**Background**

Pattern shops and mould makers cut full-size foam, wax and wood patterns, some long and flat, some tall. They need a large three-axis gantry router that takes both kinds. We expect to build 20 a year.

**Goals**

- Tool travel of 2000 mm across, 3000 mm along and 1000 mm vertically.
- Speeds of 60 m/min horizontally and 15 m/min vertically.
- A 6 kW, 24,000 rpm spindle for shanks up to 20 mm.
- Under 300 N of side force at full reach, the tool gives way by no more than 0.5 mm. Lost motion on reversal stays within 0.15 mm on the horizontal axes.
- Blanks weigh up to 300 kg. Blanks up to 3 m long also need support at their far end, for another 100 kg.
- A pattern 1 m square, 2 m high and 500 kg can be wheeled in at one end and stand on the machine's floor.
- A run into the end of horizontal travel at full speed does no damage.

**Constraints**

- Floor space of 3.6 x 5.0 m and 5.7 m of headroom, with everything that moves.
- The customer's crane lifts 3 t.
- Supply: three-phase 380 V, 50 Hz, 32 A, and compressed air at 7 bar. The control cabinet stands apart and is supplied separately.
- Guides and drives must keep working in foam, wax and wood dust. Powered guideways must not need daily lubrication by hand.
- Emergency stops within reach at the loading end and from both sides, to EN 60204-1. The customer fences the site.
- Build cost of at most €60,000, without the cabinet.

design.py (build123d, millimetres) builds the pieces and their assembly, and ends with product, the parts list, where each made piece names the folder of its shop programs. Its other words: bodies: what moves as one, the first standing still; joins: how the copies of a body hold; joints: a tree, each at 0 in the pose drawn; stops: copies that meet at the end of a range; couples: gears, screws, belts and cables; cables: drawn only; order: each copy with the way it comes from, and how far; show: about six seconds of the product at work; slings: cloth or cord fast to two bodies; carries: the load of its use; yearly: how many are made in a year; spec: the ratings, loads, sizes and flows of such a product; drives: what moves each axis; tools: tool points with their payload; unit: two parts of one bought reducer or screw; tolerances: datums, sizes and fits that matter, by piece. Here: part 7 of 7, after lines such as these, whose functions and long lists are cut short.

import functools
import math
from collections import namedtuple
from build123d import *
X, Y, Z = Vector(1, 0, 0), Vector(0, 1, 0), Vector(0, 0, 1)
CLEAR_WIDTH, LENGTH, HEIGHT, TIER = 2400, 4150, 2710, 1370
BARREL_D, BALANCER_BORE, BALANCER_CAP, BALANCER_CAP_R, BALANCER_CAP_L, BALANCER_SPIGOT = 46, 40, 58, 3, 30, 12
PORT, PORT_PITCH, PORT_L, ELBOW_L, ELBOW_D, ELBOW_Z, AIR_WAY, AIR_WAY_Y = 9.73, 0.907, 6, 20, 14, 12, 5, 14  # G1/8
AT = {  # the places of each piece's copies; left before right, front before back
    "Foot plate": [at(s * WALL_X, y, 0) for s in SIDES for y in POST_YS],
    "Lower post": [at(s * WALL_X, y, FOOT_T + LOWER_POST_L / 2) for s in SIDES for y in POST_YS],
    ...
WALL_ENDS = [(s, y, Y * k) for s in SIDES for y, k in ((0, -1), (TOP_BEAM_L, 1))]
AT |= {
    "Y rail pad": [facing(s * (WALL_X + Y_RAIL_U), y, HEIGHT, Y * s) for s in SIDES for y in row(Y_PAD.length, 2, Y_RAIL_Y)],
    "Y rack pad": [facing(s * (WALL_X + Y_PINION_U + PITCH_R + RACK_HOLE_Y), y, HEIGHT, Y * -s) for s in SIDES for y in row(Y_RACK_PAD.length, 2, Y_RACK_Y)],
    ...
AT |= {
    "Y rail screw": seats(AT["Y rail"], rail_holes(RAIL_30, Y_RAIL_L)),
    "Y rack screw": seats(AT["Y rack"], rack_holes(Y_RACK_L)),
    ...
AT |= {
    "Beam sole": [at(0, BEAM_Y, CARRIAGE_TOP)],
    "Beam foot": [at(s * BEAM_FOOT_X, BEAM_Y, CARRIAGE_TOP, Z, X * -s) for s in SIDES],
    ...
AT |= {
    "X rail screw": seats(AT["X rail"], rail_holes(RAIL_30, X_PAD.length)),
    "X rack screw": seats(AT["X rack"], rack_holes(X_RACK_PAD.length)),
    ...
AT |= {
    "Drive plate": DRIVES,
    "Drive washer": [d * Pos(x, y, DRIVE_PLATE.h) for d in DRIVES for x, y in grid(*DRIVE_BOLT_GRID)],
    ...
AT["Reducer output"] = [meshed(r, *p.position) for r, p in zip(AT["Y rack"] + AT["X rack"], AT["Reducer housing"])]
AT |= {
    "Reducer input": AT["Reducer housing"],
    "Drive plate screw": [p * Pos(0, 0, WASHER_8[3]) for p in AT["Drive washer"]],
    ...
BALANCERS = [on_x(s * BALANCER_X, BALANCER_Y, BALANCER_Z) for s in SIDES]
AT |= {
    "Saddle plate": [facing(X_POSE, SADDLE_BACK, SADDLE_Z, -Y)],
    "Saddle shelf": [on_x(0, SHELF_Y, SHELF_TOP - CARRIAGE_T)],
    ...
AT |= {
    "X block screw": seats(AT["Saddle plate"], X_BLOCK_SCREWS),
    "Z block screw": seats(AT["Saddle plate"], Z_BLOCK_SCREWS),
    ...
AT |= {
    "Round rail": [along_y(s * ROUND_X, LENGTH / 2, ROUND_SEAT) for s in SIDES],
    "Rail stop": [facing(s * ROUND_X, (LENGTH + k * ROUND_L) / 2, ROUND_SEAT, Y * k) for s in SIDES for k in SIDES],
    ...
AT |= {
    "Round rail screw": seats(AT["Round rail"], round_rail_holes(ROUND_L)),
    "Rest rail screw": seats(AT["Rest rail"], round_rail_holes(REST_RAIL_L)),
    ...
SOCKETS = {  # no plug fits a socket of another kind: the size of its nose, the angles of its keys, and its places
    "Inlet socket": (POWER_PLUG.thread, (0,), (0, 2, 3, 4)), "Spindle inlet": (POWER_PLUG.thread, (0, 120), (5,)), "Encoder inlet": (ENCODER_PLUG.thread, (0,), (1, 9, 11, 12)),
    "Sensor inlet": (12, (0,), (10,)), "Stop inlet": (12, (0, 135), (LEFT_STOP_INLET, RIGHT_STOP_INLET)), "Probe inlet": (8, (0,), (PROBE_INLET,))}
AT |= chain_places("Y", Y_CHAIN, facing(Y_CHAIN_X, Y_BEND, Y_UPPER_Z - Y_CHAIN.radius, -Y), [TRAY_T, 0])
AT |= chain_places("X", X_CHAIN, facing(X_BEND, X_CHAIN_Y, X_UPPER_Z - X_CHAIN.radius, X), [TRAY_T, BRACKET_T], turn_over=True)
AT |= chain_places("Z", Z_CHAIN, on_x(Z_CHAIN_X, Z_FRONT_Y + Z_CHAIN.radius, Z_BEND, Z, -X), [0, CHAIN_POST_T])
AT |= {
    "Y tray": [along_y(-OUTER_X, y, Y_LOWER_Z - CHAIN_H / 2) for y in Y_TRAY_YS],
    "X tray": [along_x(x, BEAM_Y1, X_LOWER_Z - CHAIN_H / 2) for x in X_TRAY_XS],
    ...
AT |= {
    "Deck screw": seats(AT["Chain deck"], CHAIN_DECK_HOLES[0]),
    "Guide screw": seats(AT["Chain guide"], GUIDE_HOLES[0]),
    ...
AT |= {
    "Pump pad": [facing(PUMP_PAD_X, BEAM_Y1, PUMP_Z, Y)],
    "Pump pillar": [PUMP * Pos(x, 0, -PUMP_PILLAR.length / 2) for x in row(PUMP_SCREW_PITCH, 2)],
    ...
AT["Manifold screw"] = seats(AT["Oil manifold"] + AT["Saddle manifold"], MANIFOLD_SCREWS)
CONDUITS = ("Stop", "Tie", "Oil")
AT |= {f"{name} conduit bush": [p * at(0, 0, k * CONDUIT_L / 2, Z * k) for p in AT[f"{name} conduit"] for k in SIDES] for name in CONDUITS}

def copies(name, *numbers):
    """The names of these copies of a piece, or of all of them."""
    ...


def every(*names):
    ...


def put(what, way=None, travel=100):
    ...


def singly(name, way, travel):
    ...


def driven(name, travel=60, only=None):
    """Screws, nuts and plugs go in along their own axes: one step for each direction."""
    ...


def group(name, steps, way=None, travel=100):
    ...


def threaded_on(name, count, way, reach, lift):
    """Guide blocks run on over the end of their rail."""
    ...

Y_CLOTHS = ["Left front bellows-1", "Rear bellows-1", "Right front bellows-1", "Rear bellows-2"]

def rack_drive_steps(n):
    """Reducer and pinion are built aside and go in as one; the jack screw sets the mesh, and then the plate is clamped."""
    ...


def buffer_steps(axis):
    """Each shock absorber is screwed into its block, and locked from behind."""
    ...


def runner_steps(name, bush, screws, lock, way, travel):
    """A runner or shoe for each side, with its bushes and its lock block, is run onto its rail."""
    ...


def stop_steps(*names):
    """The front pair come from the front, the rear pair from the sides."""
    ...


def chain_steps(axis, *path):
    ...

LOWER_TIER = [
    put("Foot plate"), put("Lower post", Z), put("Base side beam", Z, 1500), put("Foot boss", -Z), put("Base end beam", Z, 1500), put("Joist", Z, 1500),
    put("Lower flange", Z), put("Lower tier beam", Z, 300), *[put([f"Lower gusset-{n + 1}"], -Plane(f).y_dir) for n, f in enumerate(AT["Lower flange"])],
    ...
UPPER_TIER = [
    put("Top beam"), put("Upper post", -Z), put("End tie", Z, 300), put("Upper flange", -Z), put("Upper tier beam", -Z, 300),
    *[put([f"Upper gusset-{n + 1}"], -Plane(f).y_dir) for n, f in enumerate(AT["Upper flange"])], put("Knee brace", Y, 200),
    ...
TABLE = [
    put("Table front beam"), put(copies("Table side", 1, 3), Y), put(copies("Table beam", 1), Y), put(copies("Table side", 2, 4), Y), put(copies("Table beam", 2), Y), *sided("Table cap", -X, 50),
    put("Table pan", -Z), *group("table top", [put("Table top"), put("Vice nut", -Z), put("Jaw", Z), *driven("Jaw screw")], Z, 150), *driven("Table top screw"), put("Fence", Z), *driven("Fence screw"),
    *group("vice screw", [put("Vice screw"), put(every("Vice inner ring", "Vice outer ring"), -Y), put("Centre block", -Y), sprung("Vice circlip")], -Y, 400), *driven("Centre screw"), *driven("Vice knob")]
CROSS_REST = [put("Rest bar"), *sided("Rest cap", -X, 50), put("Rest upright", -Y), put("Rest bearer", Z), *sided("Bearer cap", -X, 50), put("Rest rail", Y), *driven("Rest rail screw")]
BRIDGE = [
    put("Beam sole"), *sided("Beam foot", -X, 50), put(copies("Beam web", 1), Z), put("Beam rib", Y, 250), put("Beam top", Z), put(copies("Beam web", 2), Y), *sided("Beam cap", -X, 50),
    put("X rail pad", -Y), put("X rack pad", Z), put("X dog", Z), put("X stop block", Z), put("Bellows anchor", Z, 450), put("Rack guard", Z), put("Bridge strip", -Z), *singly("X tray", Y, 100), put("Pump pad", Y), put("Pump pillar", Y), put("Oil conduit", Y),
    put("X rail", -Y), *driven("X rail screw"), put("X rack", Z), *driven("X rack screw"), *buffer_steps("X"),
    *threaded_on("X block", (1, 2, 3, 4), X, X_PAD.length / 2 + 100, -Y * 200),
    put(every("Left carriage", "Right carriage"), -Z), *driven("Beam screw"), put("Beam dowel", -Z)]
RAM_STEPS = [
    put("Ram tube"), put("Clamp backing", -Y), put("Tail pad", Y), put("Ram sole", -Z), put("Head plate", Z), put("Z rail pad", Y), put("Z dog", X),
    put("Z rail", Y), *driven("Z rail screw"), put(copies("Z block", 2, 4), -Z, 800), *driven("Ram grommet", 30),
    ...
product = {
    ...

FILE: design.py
    "order": [
        *group("lower tier", LOWER_TIER), put("Round rail", Z), *driven("Round rail screw"),
        *runner_steps("rest shoe", "Rest bush", "Shoe bush screw", 3, Y, 1400), *driven("Rest buffer", 30), *group("cross rest", CROSS_REST, Z, 400), *driven("Shoe screw", 100),
        *runner_steps("runner", "Table bush", "Runner bush screw", 1, -Y, 2000), *group("table", TABLE, Z, 400), *driven("Runner screw"), *driven("Lock lever", 100),
        *[put(copies(name, n, n + 2), way) for name in ("Rail buffer", "Rail stop") for n, way in ((1, -Y), (2, Y))], *driven("Rail stop screw"),
        *group("upper tier", UPPER_TIER, Z, 400), *singly("Tier bolt", Z, 60), *singly("Tier nut", -Z, 60), *singly("Tier dowel", Z, 60),
        put("Y rail", Z), *driven("Y rail screw"), put("Y rack", Z), *driven("Y rack screw"), *threaded_on("Y block", (1, 3, 2, 4), Y, LENGTH - 80, Z * 200), *buffer_steps("Y"),
        *group("bridge", BRIDGE, Z, 300), *driven("Y block screw"), put("Carriage apron", Z, 600), *driven("Apron screw"),
        *rack_drive_steps(1), *rack_drive_steps(2), put(copies("Limit switch", 1, 2), Z), put(copies("Switch nut", 1, 2), Z),
        *group("saddle and ram", RAM_STEPS, -Y, 500), *driven("X block screw"), put("Left cheek", Z, 500), put("Right cheek", Z, 500), *driven("Cheek screw"),
        *rack_drive_steps(3), put(copies("Limit switch", 3), Z), put(copies("Switch nut", 3), Z),
        *group("Z switch", [put("Switch bracket"), put(copies("Limit switch", 4), X), *driven("Switch nut", 60, copies("Switch nut", 4, 5))], X, 200), *driven("Bracket screw", 20),
        *[step for n in (1, 2) for step in group(f"balancer {n}", [put([f"Balancer {part}-{n}" for part in ("head", "barrel", "cap", "rod")]), put(copies("Air elbow", n), Y, 30)], Z, 500)],
        put("Balancer nut", -Z, 900), put("Upper rod washer", -Z, 600), put("Balancer lug", -Z, 600), *driven("Lug screw", 120),
        *[put(name, -Z, 600) for name in ("Lower rod washer", "Upper rod nut", "Lower rod nut")],
        put("Chain deck", Y), put("Chain guide", Y), *driven("Deck screw", 30), *driven("Guide screw", 30), put("Air tee", Y), *driven("Tee screw"),
        *chain_steps("Y", Y * -2200), *chain_steps("X", Z * 60, Y * 400), *chain_steps("Z", X * -300),
        put(every("Oil pump", "Oil tank"), Y, 250), *driven("Pump screw"), put("Oil manifold", Y, 250), put("Saddle manifold", Z), *driven("Manifold screw"),
        put("Standoff", Z), put("Sensor board", Z), *driven("Board screw"), *[step for name in SOCKETS for step in driven(name)], *driven("Hose coupling"),
        *driven("Earth washer"), *driven("Earth screw"), *[step for name in ("Duct", "Tray", "Hose", "Skin") for step in driven(name + " grommet", 15)],
        *[step for name in CONDUITS for step in driven(f"{name} conduit bush", 20)], put("Duct cover", Y, 250), *driven("Duct cover screw", 20), {"put": copies("Setter arm"), "path": [[0, 0, 20], [400, 0, 0], [0, 0, 1500]]}, *driven("Setter arm screw"), put("Tool setter", Z), *driven("Setter screw"),
        *stop_steps("Stop box", "Stop button"), *driven("Stop box screw"),
        *[put([cloth] + copies("Wall bellows frame", n) + copies("Carriage bellows frame", n), Z, 300) for n, cloth in enumerate(Y_CLOTHS, 1)],
        *driven("Wall frame screw", 30), *driven("Apron frame screw", 20),
        *[put([cloth] + copies("Anchor bellows frame", n) + copies("Saddle bellows frame", n), Z, 600) for n, cloth in enumerate(every("Left bellows", "Right bellows"), 1)],
        *driven("Anchor frame screw", 20), *[step for copy in copies("Cheek frame screw") for step in driven("Cheek frame screw", 20, [copy])],
        *[step for n in (1, 2) for step in group(f"hood {n}", [put(copies("Hood", n)), put(copies("Hood end", n), -Z, 500), put(copies("Hood wall", n), -Z, 400)], Z, 600)], *driven("Hood screw"),
        *[step for n, (_, _, way) in enumerate(WALL_ENDS, 1) for step in group(f"end cover {n}", [put(copies("End cover", n)), put(copies("End cover lid", 2 * n - 1), -Z), put(copies("End cover lid", 2 * n), Z)], way, 150)],
        *driven("End cover screw"),
    ],
    "show": [
        {"move": {"X": -850, "Y": -600, "Z": 150}, "seconds": 1},
        {"move": {"Z": -700, "spindle": 1440}, "seconds": 1.2},
        {"move": {"X": 600, "spindle": 3600}, "seconds": 1.5, "steady": True},
        {"move": {"Y": 1000, "Z": -620, "spindle": 5760}, "seconds": 1.6, "steady": True},
        {"move": {"X": -300, "Z": -700, "spindle": 7200}, "seconds": 1, "steady": True},
        {"move": {"X": 0, "Y": 400, "Z": 0, "spindle": 7920}, "seconds": 1.2},
    ],
    "spec": {"grams": 4000000, "volts": 380, "watts": 11000, "loads": [{"on": "Spindle shaft-1", "newtons": 300, "way": [0, 1, 0]}],
             "flows": [{"of": "air", "bar": 6.6, "in": list((elbow * Pos(ELBOW_L - 2, 0, ELBOW_Z)).position), "out": list((head * Pos(0, AIR_WAY_Y, BALANCER_CAP_L + BALANCER_SPIGOT - 2)).position), "bore": 4}
                       for elbow, head in zip(AT["Air elbow"], BALANCERS)]},
}
